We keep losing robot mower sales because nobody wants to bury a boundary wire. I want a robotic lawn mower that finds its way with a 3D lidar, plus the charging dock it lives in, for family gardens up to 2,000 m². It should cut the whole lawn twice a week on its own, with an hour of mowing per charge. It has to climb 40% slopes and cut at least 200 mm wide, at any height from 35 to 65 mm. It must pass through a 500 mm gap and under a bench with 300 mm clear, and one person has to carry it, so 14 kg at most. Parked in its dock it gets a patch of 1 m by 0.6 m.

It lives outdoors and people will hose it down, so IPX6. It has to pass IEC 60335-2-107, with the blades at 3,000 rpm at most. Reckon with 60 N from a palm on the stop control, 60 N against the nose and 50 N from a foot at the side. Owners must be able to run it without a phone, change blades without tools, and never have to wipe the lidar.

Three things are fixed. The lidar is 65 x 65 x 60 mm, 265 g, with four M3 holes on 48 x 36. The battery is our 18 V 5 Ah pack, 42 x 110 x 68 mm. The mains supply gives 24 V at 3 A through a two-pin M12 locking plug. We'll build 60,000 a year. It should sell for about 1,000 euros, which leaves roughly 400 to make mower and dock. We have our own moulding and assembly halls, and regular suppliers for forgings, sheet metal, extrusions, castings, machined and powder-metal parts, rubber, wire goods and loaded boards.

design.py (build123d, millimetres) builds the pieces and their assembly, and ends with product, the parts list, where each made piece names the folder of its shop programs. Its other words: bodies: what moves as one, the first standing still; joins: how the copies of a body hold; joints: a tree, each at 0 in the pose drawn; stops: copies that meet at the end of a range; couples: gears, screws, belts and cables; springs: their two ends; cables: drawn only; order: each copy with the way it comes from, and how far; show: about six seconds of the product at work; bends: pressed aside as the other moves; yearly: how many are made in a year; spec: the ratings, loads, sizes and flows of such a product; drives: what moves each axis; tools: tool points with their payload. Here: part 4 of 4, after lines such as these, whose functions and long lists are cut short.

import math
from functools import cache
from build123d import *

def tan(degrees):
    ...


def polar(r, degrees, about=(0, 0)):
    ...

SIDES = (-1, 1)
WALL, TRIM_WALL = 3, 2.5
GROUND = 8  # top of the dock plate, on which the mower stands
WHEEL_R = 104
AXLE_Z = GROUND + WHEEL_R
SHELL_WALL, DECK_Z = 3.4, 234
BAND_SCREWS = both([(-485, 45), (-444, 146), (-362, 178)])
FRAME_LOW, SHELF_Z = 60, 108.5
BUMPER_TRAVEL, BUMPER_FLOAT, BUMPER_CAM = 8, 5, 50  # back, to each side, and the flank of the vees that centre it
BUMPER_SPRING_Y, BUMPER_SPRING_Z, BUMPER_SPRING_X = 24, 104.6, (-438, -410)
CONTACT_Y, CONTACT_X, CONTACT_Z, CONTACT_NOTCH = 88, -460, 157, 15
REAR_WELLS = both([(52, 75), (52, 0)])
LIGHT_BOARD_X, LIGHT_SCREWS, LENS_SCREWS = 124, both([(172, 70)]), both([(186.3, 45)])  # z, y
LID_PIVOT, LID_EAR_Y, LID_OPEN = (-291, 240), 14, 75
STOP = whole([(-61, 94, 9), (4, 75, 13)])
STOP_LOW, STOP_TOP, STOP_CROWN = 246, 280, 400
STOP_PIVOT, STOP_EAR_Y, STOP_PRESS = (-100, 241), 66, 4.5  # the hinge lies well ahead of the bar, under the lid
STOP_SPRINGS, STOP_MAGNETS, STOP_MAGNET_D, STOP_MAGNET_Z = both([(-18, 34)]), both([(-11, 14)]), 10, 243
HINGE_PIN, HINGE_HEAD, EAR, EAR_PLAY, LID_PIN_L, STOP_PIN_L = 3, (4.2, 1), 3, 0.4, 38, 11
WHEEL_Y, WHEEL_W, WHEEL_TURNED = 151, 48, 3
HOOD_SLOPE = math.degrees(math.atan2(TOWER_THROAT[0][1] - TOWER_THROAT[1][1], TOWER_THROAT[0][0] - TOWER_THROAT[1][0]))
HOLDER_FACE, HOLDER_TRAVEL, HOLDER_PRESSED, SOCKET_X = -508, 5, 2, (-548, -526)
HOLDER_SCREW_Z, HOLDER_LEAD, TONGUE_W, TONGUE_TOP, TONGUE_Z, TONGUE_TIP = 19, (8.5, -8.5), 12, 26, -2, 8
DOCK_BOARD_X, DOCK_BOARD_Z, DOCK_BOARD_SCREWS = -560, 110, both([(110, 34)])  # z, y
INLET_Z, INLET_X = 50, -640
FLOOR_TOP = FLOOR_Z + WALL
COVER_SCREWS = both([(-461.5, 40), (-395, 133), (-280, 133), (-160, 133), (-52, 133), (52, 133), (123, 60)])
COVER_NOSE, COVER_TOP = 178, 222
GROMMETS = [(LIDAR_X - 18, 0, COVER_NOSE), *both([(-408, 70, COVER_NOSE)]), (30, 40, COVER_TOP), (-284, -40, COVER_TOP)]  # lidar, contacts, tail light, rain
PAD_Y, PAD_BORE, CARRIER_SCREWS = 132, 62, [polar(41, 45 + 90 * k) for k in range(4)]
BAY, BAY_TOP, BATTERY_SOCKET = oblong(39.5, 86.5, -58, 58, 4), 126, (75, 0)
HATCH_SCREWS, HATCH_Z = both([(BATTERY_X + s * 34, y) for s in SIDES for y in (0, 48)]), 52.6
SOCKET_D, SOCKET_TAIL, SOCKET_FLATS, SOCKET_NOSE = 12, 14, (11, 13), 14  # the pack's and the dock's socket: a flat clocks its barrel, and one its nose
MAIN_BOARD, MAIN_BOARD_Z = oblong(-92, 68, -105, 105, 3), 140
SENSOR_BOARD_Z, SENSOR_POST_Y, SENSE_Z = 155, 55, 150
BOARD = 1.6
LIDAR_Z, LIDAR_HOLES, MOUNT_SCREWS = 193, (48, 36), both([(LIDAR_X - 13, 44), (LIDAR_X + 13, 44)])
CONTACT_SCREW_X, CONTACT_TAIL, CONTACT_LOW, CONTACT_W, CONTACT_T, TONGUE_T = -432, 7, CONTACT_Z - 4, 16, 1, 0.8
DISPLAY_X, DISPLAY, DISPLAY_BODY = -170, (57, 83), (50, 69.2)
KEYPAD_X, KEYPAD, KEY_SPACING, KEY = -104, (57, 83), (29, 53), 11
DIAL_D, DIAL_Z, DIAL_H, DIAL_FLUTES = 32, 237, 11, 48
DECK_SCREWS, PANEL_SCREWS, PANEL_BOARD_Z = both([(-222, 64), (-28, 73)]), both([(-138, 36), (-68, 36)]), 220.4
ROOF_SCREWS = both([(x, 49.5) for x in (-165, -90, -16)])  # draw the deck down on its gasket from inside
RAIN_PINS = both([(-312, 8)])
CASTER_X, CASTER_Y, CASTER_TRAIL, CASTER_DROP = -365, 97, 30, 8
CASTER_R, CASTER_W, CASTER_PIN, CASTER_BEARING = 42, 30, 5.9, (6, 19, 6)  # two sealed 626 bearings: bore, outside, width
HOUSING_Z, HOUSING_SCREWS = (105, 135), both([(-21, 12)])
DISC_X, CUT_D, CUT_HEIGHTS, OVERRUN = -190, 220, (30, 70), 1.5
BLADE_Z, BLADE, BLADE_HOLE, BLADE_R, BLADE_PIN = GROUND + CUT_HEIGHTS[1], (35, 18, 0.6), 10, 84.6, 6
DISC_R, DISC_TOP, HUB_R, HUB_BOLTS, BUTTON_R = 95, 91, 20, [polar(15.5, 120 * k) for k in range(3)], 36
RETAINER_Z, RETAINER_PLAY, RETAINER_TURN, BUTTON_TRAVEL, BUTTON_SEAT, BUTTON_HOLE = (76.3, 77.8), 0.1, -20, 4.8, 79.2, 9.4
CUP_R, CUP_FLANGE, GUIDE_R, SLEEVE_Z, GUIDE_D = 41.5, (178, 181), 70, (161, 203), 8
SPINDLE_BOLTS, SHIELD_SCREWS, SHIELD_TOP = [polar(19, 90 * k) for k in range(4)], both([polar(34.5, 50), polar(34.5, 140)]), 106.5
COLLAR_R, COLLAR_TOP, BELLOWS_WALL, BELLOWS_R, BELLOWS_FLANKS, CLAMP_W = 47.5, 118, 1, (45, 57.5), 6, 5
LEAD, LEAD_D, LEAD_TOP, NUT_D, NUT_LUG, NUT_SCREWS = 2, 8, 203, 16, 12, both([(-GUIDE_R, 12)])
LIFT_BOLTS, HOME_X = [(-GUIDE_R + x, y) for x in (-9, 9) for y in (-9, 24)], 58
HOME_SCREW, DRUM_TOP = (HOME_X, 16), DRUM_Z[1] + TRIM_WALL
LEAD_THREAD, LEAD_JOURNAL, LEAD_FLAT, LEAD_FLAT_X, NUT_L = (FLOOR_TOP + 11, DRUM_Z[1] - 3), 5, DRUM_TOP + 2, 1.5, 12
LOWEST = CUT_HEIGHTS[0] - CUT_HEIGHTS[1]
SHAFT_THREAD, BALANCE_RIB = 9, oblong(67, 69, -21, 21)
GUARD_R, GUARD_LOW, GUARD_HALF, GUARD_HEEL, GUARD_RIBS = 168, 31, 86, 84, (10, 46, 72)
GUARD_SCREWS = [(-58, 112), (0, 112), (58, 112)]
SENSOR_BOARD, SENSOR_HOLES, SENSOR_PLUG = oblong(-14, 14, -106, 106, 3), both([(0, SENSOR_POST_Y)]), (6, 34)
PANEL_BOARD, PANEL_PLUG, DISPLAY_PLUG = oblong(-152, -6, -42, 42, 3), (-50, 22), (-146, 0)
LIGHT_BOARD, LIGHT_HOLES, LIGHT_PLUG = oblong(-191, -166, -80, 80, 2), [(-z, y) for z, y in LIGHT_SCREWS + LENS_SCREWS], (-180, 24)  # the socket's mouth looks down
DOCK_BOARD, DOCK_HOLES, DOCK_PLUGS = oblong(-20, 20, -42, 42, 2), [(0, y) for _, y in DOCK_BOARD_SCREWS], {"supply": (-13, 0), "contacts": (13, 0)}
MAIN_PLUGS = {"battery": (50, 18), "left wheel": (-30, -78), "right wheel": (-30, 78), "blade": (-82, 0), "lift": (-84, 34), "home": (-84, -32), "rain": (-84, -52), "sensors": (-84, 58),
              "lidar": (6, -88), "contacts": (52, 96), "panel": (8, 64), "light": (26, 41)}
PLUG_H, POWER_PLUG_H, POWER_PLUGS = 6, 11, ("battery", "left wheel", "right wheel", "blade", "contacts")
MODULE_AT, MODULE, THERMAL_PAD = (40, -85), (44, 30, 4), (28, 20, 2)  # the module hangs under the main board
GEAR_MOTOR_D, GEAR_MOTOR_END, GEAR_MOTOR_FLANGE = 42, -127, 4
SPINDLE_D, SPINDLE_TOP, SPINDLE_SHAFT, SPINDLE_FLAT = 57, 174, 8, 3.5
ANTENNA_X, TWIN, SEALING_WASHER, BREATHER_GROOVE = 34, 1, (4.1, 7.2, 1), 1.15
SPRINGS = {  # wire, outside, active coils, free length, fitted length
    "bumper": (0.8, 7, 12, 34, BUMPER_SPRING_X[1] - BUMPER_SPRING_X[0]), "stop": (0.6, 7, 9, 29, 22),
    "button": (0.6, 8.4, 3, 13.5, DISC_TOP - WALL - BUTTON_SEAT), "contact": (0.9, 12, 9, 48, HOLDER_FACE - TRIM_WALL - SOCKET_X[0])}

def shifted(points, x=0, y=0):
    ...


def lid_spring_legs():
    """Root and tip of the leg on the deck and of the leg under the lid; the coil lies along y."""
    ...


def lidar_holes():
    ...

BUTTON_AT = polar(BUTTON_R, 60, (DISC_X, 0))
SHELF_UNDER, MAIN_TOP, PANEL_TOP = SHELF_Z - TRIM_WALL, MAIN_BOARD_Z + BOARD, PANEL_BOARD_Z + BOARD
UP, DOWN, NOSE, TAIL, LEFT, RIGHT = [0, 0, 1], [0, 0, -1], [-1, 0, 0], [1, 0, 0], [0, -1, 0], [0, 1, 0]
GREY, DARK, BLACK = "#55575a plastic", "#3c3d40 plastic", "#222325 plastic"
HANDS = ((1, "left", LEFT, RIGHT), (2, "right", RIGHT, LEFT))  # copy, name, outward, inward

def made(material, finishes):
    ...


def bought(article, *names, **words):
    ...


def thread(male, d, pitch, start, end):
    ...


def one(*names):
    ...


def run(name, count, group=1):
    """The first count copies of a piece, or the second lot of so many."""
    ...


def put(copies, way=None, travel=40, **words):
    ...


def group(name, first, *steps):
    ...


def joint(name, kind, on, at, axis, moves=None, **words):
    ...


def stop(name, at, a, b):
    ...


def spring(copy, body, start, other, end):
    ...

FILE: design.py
def cable(d, colour, body, *corners):
    """A lead laid from corner to corner, with round bends. A corner is (x, y, z), or (body, x, y, z) on another body."""
    on, at = [p[0] if len(p) == 4 else body for p in corners], [Vector(p[-3:]) for p in corners]
    legs = [b - a for a, b in zip(at, at[1:])]
    room = [leg.length * (0.95 if k in (0, len(legs) - 1) else 0.48) for k, leg in enumerate(legs)]
    through = [(on[0], at[0], legs[0])]
    for k, (u, v) in enumerate(zip(legs, legs[1:]), 1):
        reach = min(4 * d * tan(u.get_angle(v) / 2) + 2, room[k - 1], room[k])
        through += [(on[k], at[k] - u.normalized() * reach, u), (on[k], at[k] + v.normalized() * reach, v)]
    through.append((on[-1], at[-1], legs[-1]))
    return {"d": d, "finish": f"{colour} rubber", "through": [[b, [round(c, 1) for c in p], [round(c, 2) for c in way.normalized()]] for b, p, way in through]}


def plug(name, height):
    """The last two corners of a lead that comes down from that height into its plug on the main board."""
    return (*MAIN_PLUGS[name], height), (*MAIN_PLUGS[name], MAIN_TOP + (POWER_PLUG_H if name in POWER_PLUGS else PLUG_H))


PIECES = {
    **made("ASA", {"Shell": "#b4b8bd paint", "Band": BLACK, "Bumper frame": DARK, "Rear upper": DARK, "Rear lower": DARK, "Stop bar": "#e8404f plastic", "Deck": BLACK, "Dial": GREY,
                   "Wheel cap": DARK, "Tower": GREY, "Tower cover": GREY, "Brush holder": DARK}),
    **made("PC-ABS", {"Bumper": "#85888d plastic", "Inner cover": DARK}),
    **made("PC", {"Lid": "#2c2e33 plastic", "Tail lens": "#b01824 plastic"}),
    **made("PP", {"Shield": BLACK, "Dock plate": DARK, "Caster wheel": BLACK}),
    **made("PP-GF30", {"Tub": DARK, "Rim": DARK, "Hatch": DARK, "Side guard": BLACK}),
    **made("TPE", {"Tread": "#303134 plastic"}),
    **made("PA6-GF30", {"Motor cup": BLACK, "Drum": BLACK, "Blade disc": BLACK, "Caster fork": BLACK, "Caster housing": BLACK}),
    **made("acetal (POM)", {"Lift nut": "white plastic", "Button": "#e8404f plastic", "Contact holder": BLACK}),
    **made("silicone", {"Perimeter seal": "#d9d9d4 plastic"}),
    **made("TPU", {"Keypad": BLACK}),
    **made("rubber EPDM", {"Bellows": "black rubber"}),
    **made("foam", {"Hatch gasket": "black rubber", "Sink gasket": "black rubber", "Panel gasket": "black rubber", "Battery pad": "black rubber"}),
    **made("aluminium A380", {"Carrier": "aluminium", "Lidar mount": "aluminium", "Heat sink": "aluminium"}),
    **made("aluminium 6061-T6", {"Disc hub": "aluminium"}),
    **made("sintered stainless steel", {"Wheel hub": "stainless steel"}),
    **made("stainless steel 303", {"Axle": "stainless steel"}),
    **made("stainless steel 304", {name: "stainless steel" for name in ("Lead screw", "Caster stem", "Caster pin", "Retainer", "Lid pin", "Stop pin", "Rain electrode")}),
    **made("stainless steel 304", {name: "stainless steel" for name in ("Bumper spring", "Stop spring", "Button spring", "Contact spring")}),
    **made("stainless spring steel 301", {"Lid spring": "stainless steel"}),
    **made("stainless steel 420", {"Blade": "stainless steel", "Blade pin": "stainless steel"}),
    **made("phosphor bronze", {"Contact": "nickel", "Dock contact": "nickel"}),
    **made("FR4", {name: "green plastic" for name in ("Main board", "Sensor board", "Panel board", "Light board", "Dock board")}),
    **bought("TAPPING 4.2x13", "Tower screw", "Holder screw", "Cover screw", "Mount screw", "Contact screw", "Deck screw", "Carrier screw", "Drum screw", "Shield screw",
             "Guard screw", "Bumper screw", "Rear lower screw", "Rear foot screw", "Rear upper screw", material="stainless steel"),
    **bought("TAPPING 4.2x9.5", "Retainer screw", material="stainless steel"),
    **bought("TAPPING 4.2x16", "Tower cover screw", "Hatch screw", "Sink screw", "Caster screw", "Band screw", "Shell screw", material="stainless steel"),
    **bought("TAPPING 2.9x9.5", "Dock board screw", "Dock contact screw", "Main board screw", "Sensor board screw", "Panel board screw", "Home switch screw", "Nut screw", "Light board screw",
             "Roof screw", material="stainless steel"),
    **bought("ISO7380 M3x6", "Lidar screw, thread lock", "Lift motor screw, thread lock"),
    **bought("ISO7380 M4x8", "Disc screw, thread lock", "Hub screw, thread lock", material="stainless steel"),
    **bought("ISO7380 M4x10", "Blade motor screw, thread lock", material="stainless steel"),
    **bought("ISO7380 M6x12", "Wheel screw, thread lock", material="stainless steel"),
    **bought("ISO4762 M4x10", "Wheel motor screw, thread lock"),
    **bought("ISO4026 M4x8", "Set screw, thread lock", material="stainless steel"),
    **bought("ISO4035 M12x1", "Socket nut"),
    **bought("DIN6799 7", "Stem clip", material="stainless steel"),
    **bought("DIN6799 5", "Pin clip", material="stainless steel"),
    **bought("sealed ball bearing 6001-2RS", "Bearing outer ring", material="bearing steel 100Cr6", finish="steel", grams=15),
    **bought("sealed ball bearing 6001-2RS", "Bearing inner ring", material="bearing steel 100Cr6", finish="steel", grams=7),
    **bought("sealed stainless ball bearing 626-2RS", "Caster bearing outer ring", material="stainless steel", finish="stainless steel", grams=5.5),
    **bought("sealed stainless ball bearing 626-2RS", "Caster bearing inner ring", material="stainless steel", finish="stainless steel", grams=2.5),
    **bought("ORING 64x2.5", "Carrier O-ring"),
    **bought("ORING 10x1.5", "Breather O-ring"),
    **bought("ORING 6x1.5", "Dial O-ring"),
    **bought("MAGNET 10x3", "Stop magnet"),
    **bought("MAGNET 6x3", "Stem magnet", "Home magnet", "Bumper magnet"),
    **bought("wide washer 4.5 x 15 x 1.2", "Holder washer", "Retainer washer", "Hub washer", material="stainless steel", finish="stainless steel", grams=1.5),
    **bought("fender washer 4.3 x 25 x 1.2", "Bumper washer", material="stainless steel", finish="stainless steel", grams=4.5),
    **bought("spacer ring 6.1 x 10 x 1.6", "Caster spacer", material="stainless steel", finish="stainless steel", grams=0.6),
    **bought("wide washer ISO 7093 M6", "Wheel washer", material="stainless steel", finish="stainless steel", grams=2.8),
    **bought("bonded sealing washer M4, stainless and NBR", "Sealing washer", material="stainless steel", finish="stainless steel", grams=0.2),
    **bought("flanged oil-filled bush 8 x 10 x 5, knurled outside", "Caster bush", "Guide bush", material="sintered bronze", finish="brass", grams=1.7),
    **bought("ground guide shaft 8 h6 x 100", "Guide rod", material="stainless steel", finish="stainless steel", grams=39),
    **bought("lip seal 12 x 22 x 7", "Axle seal", material="rubber NBR", finish="black rubber", grams=3),
    **bought("lip seal 8 x 16 x 5", "Spindle seal", material="rubber NBR", finish="black rubber", grams=1.3),
    **bought("slit sealing grommet 16 x 6", "Lidar grommet", material="rubber EPDM", finish="black rubber", grams=1.6),
    **bought("slit sealing grommet 10 x 3", "Contact grommet", material="rubber EPDM", finish="black rubber", grams=0.7),
    **bought("slit sealing grommet 10, two bores of 1.5", "Twin grommet", material="rubber EPDM", finish="black rubber", grams=0.7),
    **bought("stainless band clamp 97 x 5", "Lower band clamp", material="stainless steel", finish="stainless steel", grams=6, flexible=True),
    **bought("stainless band clamp 87 x 5", "Upper band clamp", material="stainless steel", finish="stainless steel", grams=5.5, flexible=True),
    **bought("snap-in breather vent with membrane, IP67", "Breather", material="PA6", finish=BLACK, grams=1),
    **bought("tufted brush strip, soft nylon bristles 0.2", "Brush", material="soft nylon bristles", finish="#18181a plastic", grams=16, flexible=True),
    **bought("2-pin keyed locking socket M12, 24 V 3 A, IP67", "Supply socket", material="PA6", finish=BLACK, grams=6, threads=[thread(True, SOCKET_D, 1, (0, 0, 0), (0, 0, -SOCKET_TAIL))]),
    **bought("3-pin keyed push-in socket M12, 24 V 16 A, IP67", "Battery socket", material="PA6", finish=BLACK, grams=7, threads=[thread(True, SOCKET_D, 1, (0, 0, 0), (0, 0, -SOCKET_TAIL))]),
    **bought("lithium-ion battery pack 18 V 5 Ah with protection board and thermistor", "Battery", finish="#2a5fa8 plastic", grams=620),
    **bought("3D lidar 360 x 59 degrees, 70 m, 18 V 6.5 W", "Lidar", finish="#1c1d22 plastic", grams=265, threads=[thread(False, 3, 0.5, (*p, 0), (*p, 5)) for p in lidar_holes()]),
    **bought("mapping computer module with Wi-Fi and Bluetooth, 3.3 V 4 W", "Mapping module", finish="nickel", grams=12),
    **bought("soft self-adhesive thermal pad 28 x 20 x 2, 5 W/mK", "Thermal pad", material="silicone", finish="#8fa6c4 plastic", grams=3),
    **bought("adhesive 2.4 GHz antenna", "Antenna", finish=BLACK, grams=1),
    **bought("colour display 2.8 inch with cover glass, 3.3 V", "Display", finish="#0c0d12 plastic", grams=38),
    **bought("Hall home switch 5 V", "Home switch", finish=BLACK, grams=3),
    **bought("rotary encoder EC11 with detents", "Encoder", finish="zinc steel", grams=4),
    **bought("rotary encoder EC11 with detents", "Encoder shaft", finish="zinc steel", grams=1.5),
    **bought("brushless gear motor 42 mm, planetary 68:1, Hall encoder, 18 V 32 W, 5.4 N m, 57 rpm", "Wheel motor", finish="blackened steel", grams=870),
    **bought("brushless gear motor 42 mm, planetary 68:1, Hall encoder, 18 V 32 W, 5.4 N m, 57 rpm", "Wheel motor output", finish="steel", grams=30),
    **bought("brushless motor 57 mm with Hall encoder and winding thermistor, 18 V 56 W, 0.15 N m, 3500 rpm", "Blade motor", finish="aluminium", grams=584,
             threads=[thread(False, 4, 0.7, (*p, FLOOR_TOP), (*p, FLOOR_TOP + 7)) for p in SPINDLE_BOLTS]),
    **bought("brushless motor 57 mm with Hall encoder and winding thermistor, 18 V 56 W, 0.15 N m, 3500 rpm", "Blade motor shaft", finish="steel", grams=29,
             threads=[thread(False, 4, 0.7, (0, 0, DISC_TOP), (0, 0, DISC_TOP + SHAFT_THREAD))]),
    **bought("worm gear motor with encoder and suppression capacitors, 18 V 3 W, 0.2 N m, 90 rpm", "Lift motor", finish="zinc steel", grams=155,
             threads=[thread(False, 3, 0.5, (*p, 0), (*p, 5)) for p in shifted(LIFT_BOLTS, GUIDE_R)]),
    **bought("worm gear motor with encoder and suppression capacitors, 18 V 3 W, 0.2 N m, 90 rpm", "Lift motor output", finish="steel", grams=8)}
PIECES["Rain electrode"]["folder"] = PIECES["Stop pin"]["folder"]
PIECES["Lead screw"]["threads"] = [thread(True, LEAD_D, LEAD, (0, 0, LEAD_THREAD[0]), (0, 0, LEAD_THREAD[1]))]
PIECES["Lift nut"]["threads"] = [thread(False, LEAD_D, LEAD, (0, 0, CUP_FLANGE[1] - NUT_L), (0, 0, CUP_FLANGE[1] + WALL))]

ORDER = [
    put("Tub-1"), put("Battery socket-1", DOWN, 90), put("Socket nut-2", UP), put(run("Guide rod", 2), UP),
    group("cutter", "Motor cup-1", put("Spindle seal-1", UP, 80), put(["Guide bush-1", "Guide bush-3"], DOWN), put(["Guide bush-2", "Guide bush-4", "Home magnet-1"], UP),
          put(one("Blade motor", "Blade motor shaft"), UP, 100), put(run("Sealing washer", 4), DOWN), put(run("Blade motor screw, thread lock", 4), DOWN), put("Disc hub-1", DOWN),
          put("Hub washer-1", DOWN), put("Hub screw, thread lock-1", DOWN), put("Set screw, thread lock-1", NOSE), put("Lift nut-1", UP), put(run("Nut screw", 2), UP), put("Lead screw-1", UP, 90), put("Bellows-1", DOWN, 100), put("Upper band clamp-1", in_place="opened")),
    put("@cutter", UP, 120), put("Lower band clamp-1", in_place="opened"),
    group("drum", "Drum-1", put(one("Lift motor", "Lift motor output"), UP), put(run("Lift motor screw, thread lock", 4), DOWN, 80), put("Home switch-1", UP), put("Home switch screw-1", UP)),
    put("@drum", UP, 100), put(run("Drum screw", 4), UP, 100),
    *(step for n, hand, out, inward in HANDS for step in (
        group(f"{hand} axle", f"Axle-{n}", put([f"Bearing inner ring-{2 * n - 1}", f"Bearing outer ring-{2 * n - 1}"], inward), put([f"Bearing inner ring-{2 * n}", f"Bearing outer ring-{2 * n}"], out, 50)),
        group(f"{hand} drive", f"Carrier-{n}", put(f"Axle seal-{n}", inward, 60), put(f"@{hand} axle", inward, 80), put([f"Wheel motor-{n}", f"Wheel motor output-{n}"], inward),
              put(run("Wheel motor screw, thread lock", 4, n), inward, 130), put(f"Carrier O-ring-{n}", inward, 140)),
        put(f"@{hand} drive", out, 150), put(run("Carrier screw", 4, n), out))),
    group("main board", "Main board-1", put("Mapping module-1", DOWN)), put("@main board", UP), put(run("Main board screw", 4), UP),
    group("sink", "Heat sink-1", put("Sink gasket-1", UP, 100), put("Thermal pad-1", UP)), put("@sink", DOWN, 100), put(run("Sink screw", 4), DOWN),
    put("Sensor board-1", UP), put(run("Sensor board screw", 2), UP),
    group("lidar", "Lidar mount-1", put("Lidar-1", UP), put(run("Lidar screw, thread lock", 4), DOWN)),
    group("panel board", "Panel board-1", put(one("Encoder", "Encoder shaft"), UP)),
    group("panel", "Deck-1", put(run("Rain electrode", 2), DOWN), put("Display-1", UP), put("Keypad-1", UP), put("@panel board", DOWN), put(run("Panel board screw", 4), DOWN),
          put("Dial O-ring-1", UP), put("Dial-1", UP)),
    group("cover", "Inner cover-1", put([*one("Lidar grommet", "Breather O-ring"), *run("Contact grommet", 2), *run("Twin grommet", 2)], UP), put("Breather-1", UP),
          put("Antenna-1", DOWN, 80), put(run("Contact", 2), UP), put(run("Contact screw", 2), UP),
          put("@lidar", UP), put(run("Mount screw", 4), UP, 80), put("Panel gasket-1", UP), put("@panel", UP), put(run("Deck screw", 4), UP), put(run("Roof screw", len(ROOF_SCREWS)), DOWN, 80)),
    put("Perimeter seal-1", UP, 80), put("@cover", UP, 80), put(run("Cover screw", len(COVER_SCREWS)), UP, 100),
    group("pack", "Battery-1", put("Battery pad-1", UP)), put("@pack", DOWN, 90), group("hatch", "Hatch-1", put("Hatch gasket-1", UP)), put("@hatch", DOWN), put(run("Hatch screw", len(HATCH_SCREWS)), DOWN),
    group("bumper", "Bumper frame-1", put("Bumper-1", UP, 60), put("Band-1", UP, 60), put(run("Band screw", len(BAND_SCREWS)), DOWN, 70), put([*run("Bumper spring", 2), "Bumper magnet-1"], UP, 70)),
    put("@bumper", DOWN, 130), put(run("Bumper washer", 4), DOWN, 60), put(run("Bumper screw", 4), DOWN, 70),
    *(step for n, hand, _, _ in HANDS for step in (
        group(f"{hand} swivel", f"Caster housing-{n}", put(f"Caster bush-{2 * n - 1}", DOWN), put(f"Caster bush-{2 * n}", UP)),
        group(f"{hand} roller", f"Caster wheel-{n}", *(put([f"Caster bearing outer ring-{k}", f"Caster bearing inner ring-{k}"], way) for k, way in ((2 * n - 1, LEFT), (2 * n, RIGHT)))),
        group(f"{hand} caster", f"Caster fork-{n}", put(f"Caster stem-{n}", DOWN, 110), put(f"@{hand} roller", DOWN, 60), put(run("Caster spacer", 2, n), DOWN, 60), put(f"Caster pin-{n}", LEFT, 50), put(f"Pin clip-{n}", NOSE),
              put(f"@{hand} swivel", UP, 60), put(f"Stem clip-{n}", NOSE), put(f"Stem magnet-{n}", UP)),
        put(f"@{hand} caster", DOWN, 110), put(run("Caster screw", 2, n), DOWN, 120))),
    group("tail", "Rear lower-1", put("Tail lens-1", TAIL, 60), put("Light board-1", NOSE, 60), put(run("Light board screw", 4), NOSE, 60)),
    put("@tail", TAIL, 80), put(run("Rear lower screw", 2), UP, 80), put(run("Rear foot screw", 2), DOWN), put("Rear upper-1", UP, 70), put(run("Rear upper screw", len(REAR_WELLS)), UP),
    put(run("Stop spring", 2), UP, 50), group("stop", "Stop bar-1", put(run("Stop magnet", 2), DOWN)), put("@stop", UP, 50), put("Stop pin-1", LEFT), put("Stop pin-2", RIGHT),
    put("Lid spring-1", UP), put("Lid-1", path=[[-2.2, 0, 0.8], [0, 0, 50]]), put("Lid pin-1", LEFT, 80),
    *(step for n, hand, out, _ in HANDS for step in (
        group(f"{hand} wheel", f"Wheel hub-{n}", put(f"Rim-{n}", out, 60), put(f"Tread-{n}", out, 60)),  # each is moulded over the one before, not pushed on
        put(f"@{hand} wheel", out, 60), put(f"Wheel washer-{n}", out), put(f"Wheel screw, thread lock-{n}", out), put(f"Wheel cap-{n}", out))),
    put("Shell-1", UP, 230), put(run("Shell screw", 4), DOWN, 190),
    put(run("Side guard", 2), DOWN, 100), put(run("Guard screw", 2 * len(GUARD_SCREWS)), DOWN, 100), put("Shield-1", DOWN, 90), put(run("Shield screw", 4), DOWN, 100),
    group("disc", "Blade disc-1", put(run("Blade pin", 3), UP)), put("@disc", DOWN, 80), put(run("Disc screw, thread lock", 3), DOWN, 80), put(run("Blade", 3), DOWN, 80),
    put("Button spring-1", DOWN, 90), put("Button-1", DOWN, 90),
    put("Retainer-1", path=[[0, 0, -RETAINER_PLAY], [0, 0, -80]], lead=-RETAINER_PLAY * 360 / RETAINER_TURN, at=[DISC_X, 0, 0], aside={"Button-1": [0, 0, BUTTON_TRAVEL]}),
    put("Retainer washer-1", DOWN, 80), put("Retainer screw-1", DOWN, 90),
    *(group(f"{hand} contact", f"Contact holder-{n}", put(f"Dock contact-{n}", TAIL), put(f"Dock contact screw-{n}", TAIL, 60), put(f"Contact spring-{n}", NOSE, 60)) for n, hand, _, _ in HANDS),
    group("brush", "Brush holder-1", put("Brush-1", DOWN)),
    group("tower cover", "Tower cover-1", put("Supply socket-1", NOSE), put("Socket nut-1", TAIL)),
    group("dock", "Tower-1", put(["@left contact"], TAIL, 60), put(["@right contact"], TAIL, 60), put(run("Holder washer", 2), NOSE, 100), put(run("Holder screw", 2), NOSE, 100),
          put("Dock board-1", NOSE, 100), put(run("Dock board screw", 2), NOSE, 100), put("@brush", [tan(HOOD_SLOPE), 0, -1], 60), put("Dock plate-1", DOWN), put(run("Tower screw", 4), UP, 280),
          put("@tower cover", [-1, 0, 0], 320), put(run("Tower cover screw", 4), NOSE, 80)),
    put("@dock", NOSE, 700)]


def parts(steps):
    """All copies that these steps put, with those of their groups."""
    groups = {step["group"]: step["steps"] for step in ORDER if "group" in step}
    return [copy for step in steps for name in step.get("put", ()) for copy in (parts(groups[name[1:]]) if name[0] == "@" else [name])]


MOVING = {
    "bumper": [*one("Bumper frame", "Bumper", "Band", "Bumper magnet"), *run("Band screw", len(BAND_SCREWS))],
    "cutter": [*one("Motor cup", "Spindle seal", "Home magnet", "Blade motor", "Lift nut", "Upper band clamp", "Shield"), *run("Guide bush", 4), *run("Blade motor screw, thread lock", 4), *run("Nut screw", 2),
               *run("Sealing washer", 4), *run("Shield screw", 4)],
    "lead screw": one("Lead screw", "Lift motor output"),
    "disc": [*one("Blade motor shaft", "Disc hub", "Set screw, thread lock", "Hub washer", "Hub screw, thread lock", "Blade disc", "Retainer washer", "Retainer screw"),
             *run("Disc screw, thread lock", 3), *run("Blade pin", 3)],
    **{f"blade {n}": [f"Blade-{n}"] for n in (1, 2, 3)}, "retainer": ["Retainer-1"], "button": one("Button", "Button spring"),
    "lid": ["Lid-1"], "stop bar": ["Stop bar-1", *run("Stop magnet", 2)], "dial": one("Dial", "Encoder shaft"),
    **{f"{hand} {body}": [f"{name}-{n}" for name in names] for n, hand, _, _ in HANDS for body, names in {
        "wheel": ("Axle", "Wheel motor output", "Wheel hub", "Rim", "Tread", "Wheel cap", "Wheel washer", "Wheel screw, thread lock"), "caster": ("Caster fork", "Caster stem", "Stem clip", "Stem magnet", "Caster pin", "Pin clip"),
        "caster wheel": ("Caster wheel",), "contact": ("Contact holder", "Dock contact", "Dock contact screw", "Holder washer", "Holder screw")}.items()}}
for n, hand, _, _ in HANDS:
    MOVING[f"{hand} wheel"] += run("Bearing inner ring", 2, n)
    MOVING[f"{hand} caster"] += run("Caster bearing inner ring", 2, n) + run("Caster spacer", 2, n)
    MOVING[f"{hand} caster wheel"] += run("Caster bearing outer ring", 2, n)
TRAVEL, TURN = 700, 50
SWING = math.radians(TURN) * (WHEEL_Y + WHEEL_W / 2)


def rolled(left, right):
    """The angles of all four wheels once the left and the right side have backed so far."""
    return {f"{hand} {wheel}": round(math.degrees(way / r)) for hand, way in (("left", left), ("right", right)) for wheel, r in (("wheel", WHEEL_R), ("caster wheel", CASTER_R))}


product = {
    "name": "Robotic lawn mower with lidar, in its charging dock",
    "yearly": 60000,
    "pieces": PIECES,
    "bodies": {"dock": ["Dock plate-1"], "chassis": [copy for copy in parts(ORDER[:-1]) if not any(copy in body for body in MOVING.values())], **MOVING},
    "joins": [
        *([a, b, "glue"] for a, b in (("Display-1", "Deck-1"), ("Battery pad-1", "Battery-1"), ("Antenna-1", "Inner cover-1"), ("Thermal pad-1", "Heat sink-1"), ("Brush-1", "Brush holder-1"),
                                      ("Keypad-1", "Deck-1"), ("Stop magnet-1", "Stop bar-1"), ("Stop magnet-2", "Stop bar-1"), ("Home magnet-1", "Motor cup-1"), ("Bumper magnet-1", "Bumper frame-1"))),
        ["Mapping module-1", "Main board-1", "solder"], ["Encoder-1", "Panel board-1", "solder"], ["Breather-1", "Inner cover-1", "snap"], ["Brush holder-1", "Tower-1", "snap"],
        ["Dial-1", "Encoder shaft-1", "press"], ["Lid pin-1", "Deck-1", "press"], ["Spindle seal-1", "Motor cup-1", "press"],
        ["Lower band clamp-1", "Bellows-1", "clamp"], ["Bellows-1", "Tub-1", "clamp"],
        *([copy, "Motor cup-1", "press"] for copy in run("Guide bush", 4)), *([copy, "Blade disc-1", "press"] for copy in run("Blade pin", 3)),
        *([copy, "Deck-1", "press"] for copy in run("Rain electrode", 2) + run("Stop pin", 2)),
        *(join for n in (1, 2) for join in (
            [f"Rim-{n}", f"Wheel hub-{n}", "overmould"], [f"Tread-{n}", f"Rim-{n}", "overmould"], [f"Wheel cap-{n}", f"Rim-{n}", "snap"], [f"Axle seal-{n}", f"Carrier-{n}", "press"],
            [f"Caster stem-{n}", f"Caster fork-{n}", "press"], [f"Stem magnet-{n}", f"Caster stem-{n}", "glue"],
            *([copy, f"Caster housing-{n}", "press"] for copy in run("Caster bush", 2, n)), *([copy, f"Axle-{n}", "press"] for copy in run("Bearing inner ring", 2, n)),
            *([copy, f"Caster wheel-{n}", "press"] for copy in run("Caster bearing outer ring", 2, n))))],
    "joints": [
        joint("mower", "turn-slide", "dock", (0, 0, GROUND), TAIL, "chassis", about=UP, range=[0, TRAVEL], after={"mower.slide": TRAVEL}, loose=True),  # it only stands on the plate, and drives anywhere on its wheels
        *(j for (n, hand, _, _), s in zip(HANDS, SIDES) for j in (
            joint(f"{hand} wheel", "hinge", "chassis", (0, s * PAD_Y, AXLE_Z), RIGHT),
            joint(f"{hand} caster", "turn-slide", "chassis", (CASTER_X, s * CASTER_Y, HOUSING_Z[0]), UP, range=[-CASTER_DROP, 0], lifted=True, holds_by="load"),
            joint(f"{hand} caster wheel", "hinge", f"{hand} caster", (CASTER_X + CASTER_TRAIL, s * CASTER_Y, GROUND + CASTER_R), RIGHT),
            joint(f"{hand} contact", "slide", "dock", (SOCKET_X[1], s * CONTACT_Y, CONTACT_Z), TAIL, range=[-HOLDER_TRAVEL, HOLDER_PRESSED]))),
        joint("lift", "slide", "chassis", (DISC_X, 0, SLEEVE_Z[0]), UP, "cutter", range=[LOWEST - OVERRUN, OVERRUN]),
        joint("lead screw", "hinge", "chassis", (DISC_X - GUIDE_R, 0, DRUM_TOP), UP),
        joint("disc", "hinge", "cutter", (DISC_X, 0, FLOOR_TOP), UP),
        *(joint(f"blade {k + 1}", "hinge", "disc", (*polar(BLADE_R, 120 * k, (DISC_X, 0)), BLADE_Z), UP) for k in range(3)),
        joint("button", "slide", "disc", (*BUTTON_AT, RETAINER_Z[1]), UP, range=[0, BUTTON_TRAVEL]),
        joint("retainer", "hinge", "disc", (DISC_X, 0, RETAINER_Z[0]), UP, range=[RETAINER_TURN, 0], after={"button": BUTTON_TRAVEL}),
        joint("bumper", "slide", "chassis", (CASTER_X, 0, SHELF_Z), TAIL, range=[0, BUMPER_TRAVEL]),  # it also floats sideways along its vees
        joint("stop bar", "hinge", "chassis", (STOP_PIVOT[0], 0, STOP_PIVOT[1]), RIGHT, range=[0, STOP_PRESS]),
        joint("lid", "hinge", "chassis", (LID_PIVOT[0], 0, LID_PIVOT[1]), LEFT, range=[0, LID_OPEN], after={"stop bar": STOP_PRESS}),
        joint("dial", "hinge", "chassis", (KEYPAD_X, 0, DIAL_Z), UP)],
    "stops": [stop("lift", OVERRUN, "Lift nut-1", "Drum-1"), stop("lift", LOWEST - OVERRUN, "Lift nut-1", "Tub-1"),
              stop("bumper", 0, "Bumper frame-1", "Tub-1"), stop("bumper", BUMPER_TRAVEL, "Bumper frame-1", "Tub-1"),
              stop("stop bar", 0, "Stop bar-1", "Deck-1"), stop("stop bar", STOP_PRESS, "Stop bar-1", "Deck-1"), stop("lid", 0, "Lid-1", "Deck-1"), stop("lid", LID_OPEN, "Lid-1", "Deck-1"),
              stop("button", 0, "Button-1", "Retainer-1"), stop("button", BUTTON_TRAVEL, "Button-1", "Blade disc-1"), stop("retainer", RETAINER_TURN, "Retainer-1", "Blade disc-1"),
              *(s for n, hand, _, _ in HANDS for s in (
                  stop(f"{hand} caster.slide", -CASTER_DROP, f"Stem clip-{n}", f"Caster bush-{2 * n}"), stop(f"{hand} caster.slide", 0, f"Caster fork-{n}", f"Caster bush-{2 * n - 1}"),
                  stop(f"{hand} contact", HOLDER_PRESSED, f"Holder washer-{n}", "Tower-1"), stop(f"{hand} contact", -HOLDER_TRAVEL, f"Contact holder-{n}", "Tower-1")))],
    "couples": [{"follows": "lead screw", "drive": "lift", "ratio": -360 / LEAD, "between": ["Lead screw-1", "Lift nut-1"]}],
    "bends": [["Brush-1", "Lidar-1"]],
    "springs": [spring("Bellows-1", "chassis", (DISC_X, 0, COLLAR_TOP), "cutter", (DISC_X, 0, CUP_FLANGE[0] - CLAMP_W - 1)),
                spring("Button spring-1", "disc", (*BUTTON_AT, DISC_TOP - WALL), "button", (*BUTTON_AT, DISC_TOP - WALL - SPRINGS["button"][4])),
                spring("Lid spring-1", *(end for body, (_, tip) in zip(("chassis", "lid"), lid_spring_legs()) for end in (body, tip + Vector(LID_PIVOT[0], 0, LID_PIVOT[1])))),
                *(s for (n, hand, _, _), side, at in zip(HANDS, SIDES, STOP_SPRINGS) for s in (
                    spring(f"Bumper spring-{n}", "bumper", (BUMPER_SPRING_X[0], side * BUMPER_SPRING_Y, BUMPER_SPRING_Z), "chassis", (BUMPER_SPRING_X[1], side * BUMPER_SPRING_Y, BUMPER_SPRING_Z)),
                    spring(f"Stop spring-{n}", "chassis", (*at, DECK_Z), "stop bar", (*at, DECK_Z + SPRINGS["stop"][4])),
                    spring(f"Contact spring-{n}", "dock", (SOCKET_X[0], side * CONTACT_Y, CONTACT_Z), f"{hand} contact", (HOLDER_FACE - TRIM_WALL, side * CONTACT_Y, CONTACT_Z))))],
    "drives": [*({"joint": f"{hand} wheel", "by": [f"Wheel motor-{n}", f"Wheel motor output-{n}"], "rated": 5.4, "peak": 10, "speed": 340} for n, hand, _, _ in HANDS),
               {"joint": "disc", "by": one("Blade motor", "Blade motor shaft"), "rated": 0.15, "peak": 0.23, "speed": 18000},
               {"joint": "lift", "by": one("Lift motor", "Lift motor output"), "rated": 150, "peak": 300, "speed": 3}],
    "tools": [{"on": "Blade disc-1", "at": [DISC_X, 0, BLADE_Z], "payload_kg": 0}],

    # Rails: VBAT 18 V, 10 A from the pack through a fuse; VMOT 18 V, 8 A from VBAT through the stop switch transistor; VSYS, 0.7 A from pack or dock through diodes and the main switch transistor;
    # 5 V, 0.5 A and 3.3 V, 2 A from converters on VSYS. The first key of the panel or the dock turns the main switch on, and the controller holds it; switched off, the pack gives under 0.1 mA.
    # The dock passes 24 V, 3 A from its socket to the contacts. A charger on the main board runs from that alone: it wakes a flat pack and fills it with 2.7 A to 20.8 V. The mains unit is left out.
    # Each wheel motor (2.4 A, 4.5 A peak) and the blade motor (4.5 A, 7 A peak) has a three-phase bridge on VMOT and one lead for phases and Hall sensors;
    # their drivers are fed from VBAT while the mower is on, and brake by shorting the phases. The blade motor's lead also has its thermistor, by which the controller slows or rests it.
    # The lift motor (0.3 A, 0.6 A peak) has a full bridge on VMOT and one lead with its encoder. Home switch, rain electrodes and the sensor board (two bumper and two lift sensors) are inputs of the controller.
    # Pressing the stop bar brings a magnet down over each of two Hall sensors on the panel board, which trip at half its stroke: one drops VMOT, and either sets the brakes; a broken lead does the same.
    # The lidar takes VBAT through its own switch and fuse and talks to the mapping module; the tail light takes 5 V likewise. Only the two wheel motors have plugs that fit each other's sockets.
    # The leads to the inner cover have loops, so that it can be lifted to pull their plugs.
    # The pack's two poles and its thermistor pass through one socket. The plugs on the leads, and the ring terminals and solder joints at contacts and electrodes, are not drawn
    "cables": [
        cable(5, "red", "chassis", (*BATTERY_SOCKET, BAY_TOP + SOCKET_TAIL), (*BATTERY_SOCKET, 170), *plug("battery", 170)),
        *(cable(5, "black", "chassis", (-GEAR_MOTOR_D / 2, s * 15, AXLE_Z), (-45, s * 15, AXLE_Z), (-45, s * 111, AXLE_Z), (-45, s * 111, 170), *plug(f"{hand} wheel", 170))
          for (_, hand, _, _), s in zip(HANDS, SIDES)),
        cable(6, "black", "chassis", ("cutter", DISC_X - 16, 0, SPINDLE_TOP), (DISC_X - 16, 0, 209), (DISC_X - 16, 48, 209), (-146, 48, 209),
              *plug("blade", 209)),
        cable(4, "grey", "chassis", (DISC_X - GUIDE_R + 3, 70, 205), (DISC_X - GUIDE_R + 3, 92, 205), (-130, 92, 205), *plug("lift", 205)),
        cable(2.5, "grey", "chassis", (DISC_X + HOME_X, -9, 196), (DISC_X + HOME_X, MAIN_PLUGS["home"][1], 196), *plug("home", 196)),
        cable(4, "grey", "chassis", (CASTER_X + SENSOR_PLUG[0], SENSOR_PLUG[1], SENSOR_BOARD_Z + BOARD + PLUG_H), (CASTER_X + SENSOR_PLUG[0], SENSOR_PLUG[1], 175), (-300, 104, 181), (-125, 104, 181),
              *plug("sensors", 181)),
        cable(6, "blue", "chassis", (*GROMMETS[0][:2], LIDAR_Z), (*GROMMETS[0][:2], 146), (GROMMETS[0][0], -62, 146), (-400, -104, 166), (-180, -104, 166), (-120, -102, 180), *plug("lidar", 180)),
        *(cable(3, colour, "chassis", (CONTACT_SCREW_X, s * CONTACT_Y, COVER_NOSE + 3), (CONTACT_SCREW_X + 4, s * (CONTACT_Y - 3), 194), (x, y, 194), (x, y, 159), (-401 - s * 2, 102 + s * 2, 165),
                (-150, 104 + s * 2, 165), (-112, 110 + s * 2, 176), *plug("contacts", 176)) for s, colour, (x, y, _) in zip(SIDES, ("black", "red"), GROMMETS[1:])),
        cable(4, "grey", "chassis", (*PANEL_PLUG, PANEL_BOARD_Z - PLUG_H), (*PANEL_PLUG, 190), (-40, -30, 190), (10, -20, 190), *plug("panel", 190)),
        cable(0.3, "orange", "chassis", (DISPLAY_X + 10, 0, DECK_Z - 3.5), (DISPLAY_X + 10, 0, PANEL_TOP + 1), (*DISPLAY_PLUG, PANEL_TOP + 1)),
        *(cable(1.5, colour, "chassis", *shifted([(LIGHT_BOARD_X - 4.5, LIGHT_PLUG[1], -LIGHT_PLUG[0]), (LIGHT_BOARD_X - 4.5, LIGHT_PLUG[1], 165), (LIGHT_BOARD_X - 5.5, 40, 164 + s * TWIN),
                                                 (LIGHT_BOARD_X - 5.5, 40, 190), (84, 40, 216), (68, 40, 234), (*GROMMETS[3][:2], 234), (*GROMMETS[3][:2], 200),
                                                 (85, 60, 190), (70, 85, 182), *plug("light", 182)], y=s * TWIN))
          for s, colour in zip(SIDES, ("black", "red"))),  # with a drip loop under the socket
        *(cable(1.5, "grey", "chassis", (x, y, DECK_Z - TRIM_WALL - 2 - HINGE_HEAD[1]), (x, y, 223), (x - 3 - 3 * s, -42 - s, 223),
                *shifted([(-296, -42, 229.5), (*GROMMETS[4][:2], 229.5), (*GROMMETS[4][:2], 208), *plug("rain", 208)], y=-s * TWIN)) for s, (x, y) in zip(SIDES, RAIN_PINS)),
        cable(1.2, "black", "chassis", (ANTENNA_X, -16, COVER_TOP - WALL - 0.4), (ANTENNA_X, -16, 205), (85, -40, 190), (50, -85, 185), (80, MODULE_AT[1], 165),
              (80, MODULE_AT[1], MAIN_BOARD_Z - 2), (MODULE_AT[0] + MODULE[0] / 2, MODULE_AT[1], MAIN_BOARD_Z - 2)),
        cable(4, "black", "dock", (INLET_X + SOCKET_TAIL, 0, INLET_Z), (-592, 0, INLET_Z), (-592, 0, DOCK_BOARD_Z + DOCK_PLUGS["supply"][0]), (DOCK_BOARD_X - BOARD - POWER_PLUG_H, 0, DOCK_BOARD_Z + DOCK_PLUGS["supply"][0])),
        *(cable(2.5, colour, "dock", (DOCK_BOARD_X - BOARD - POWER_PLUG_H, 2 * s, DOCK_BOARD_Z + DOCK_PLUGS["contacts"][0]), (-586, 2 * s, DOCK_BOARD_Z + DOCK_PLUGS["contacts"][0]), (-580, y, z),
                (f"{hand} contact", HOLDER_FACE, y, z))
          for (_, hand, _, _), s, colour in zip(HANDS, SIDES, ("black", "red")) for y, z in [(s * CONTACT_Y + HOLDER_LEAD[0], CONTACT_Z + HOLDER_LEAD[1])])],
    "order": ORDER,
    "show": [{"move": {"mower.slide": TRAVEL, **rolled(TRAVEL, TRAVEL)}, "seconds": 2.5},
             {"move": {"mower.turn": TURN, **rolled(TRAVEL + SWING, TRAVEL - SWING), "left caster.turn": 75, "right caster.turn": 105, "lift": LOWEST}, "seconds": 1.5},
             {"move": {"disc": -2160}, "seconds": 1.5, "steady": True},
             {"move": {"mower.turn": 0, **rolled(TRAVEL, TRAVEL), "left caster.turn": 0, "right caster.turn": 0, "disc": -4320}, "seconds": 1.5, "steady": True},
             {"move": {"mower.slide": TRAVEL / 2, **rolled(TRAVEL / 2, TRAVEL / 2), "lift": 0, "disc": -6480}, "seconds": 1.5, "steady": True}],
    # 12 kg of mower; the dock's 2.7 kg and the mean draw are estimates. The mower is rated IPX6, with no figure for dust
    "spec": {"grams": 14700, "volts": 18, "watts": 70, "run_hours": 1, "ip": 56, "use": "outdoor", "rpm": 3000,
             "loads": [{"on": "Stop bar-1", "newtons": 60, "way": DOWN, "at": [(STOP[0][0] + STOP[1][0]) / 2, 0, STOP_TOP]}, {"on": "Bumper-1", "newtons": 60, "way": TAIL},
                       {"on": "Side guard-2", "newtons": 50, "way": LEFT, "at": [DISC_X, GUARD_R, GUARD_LOW + 5]}]}}
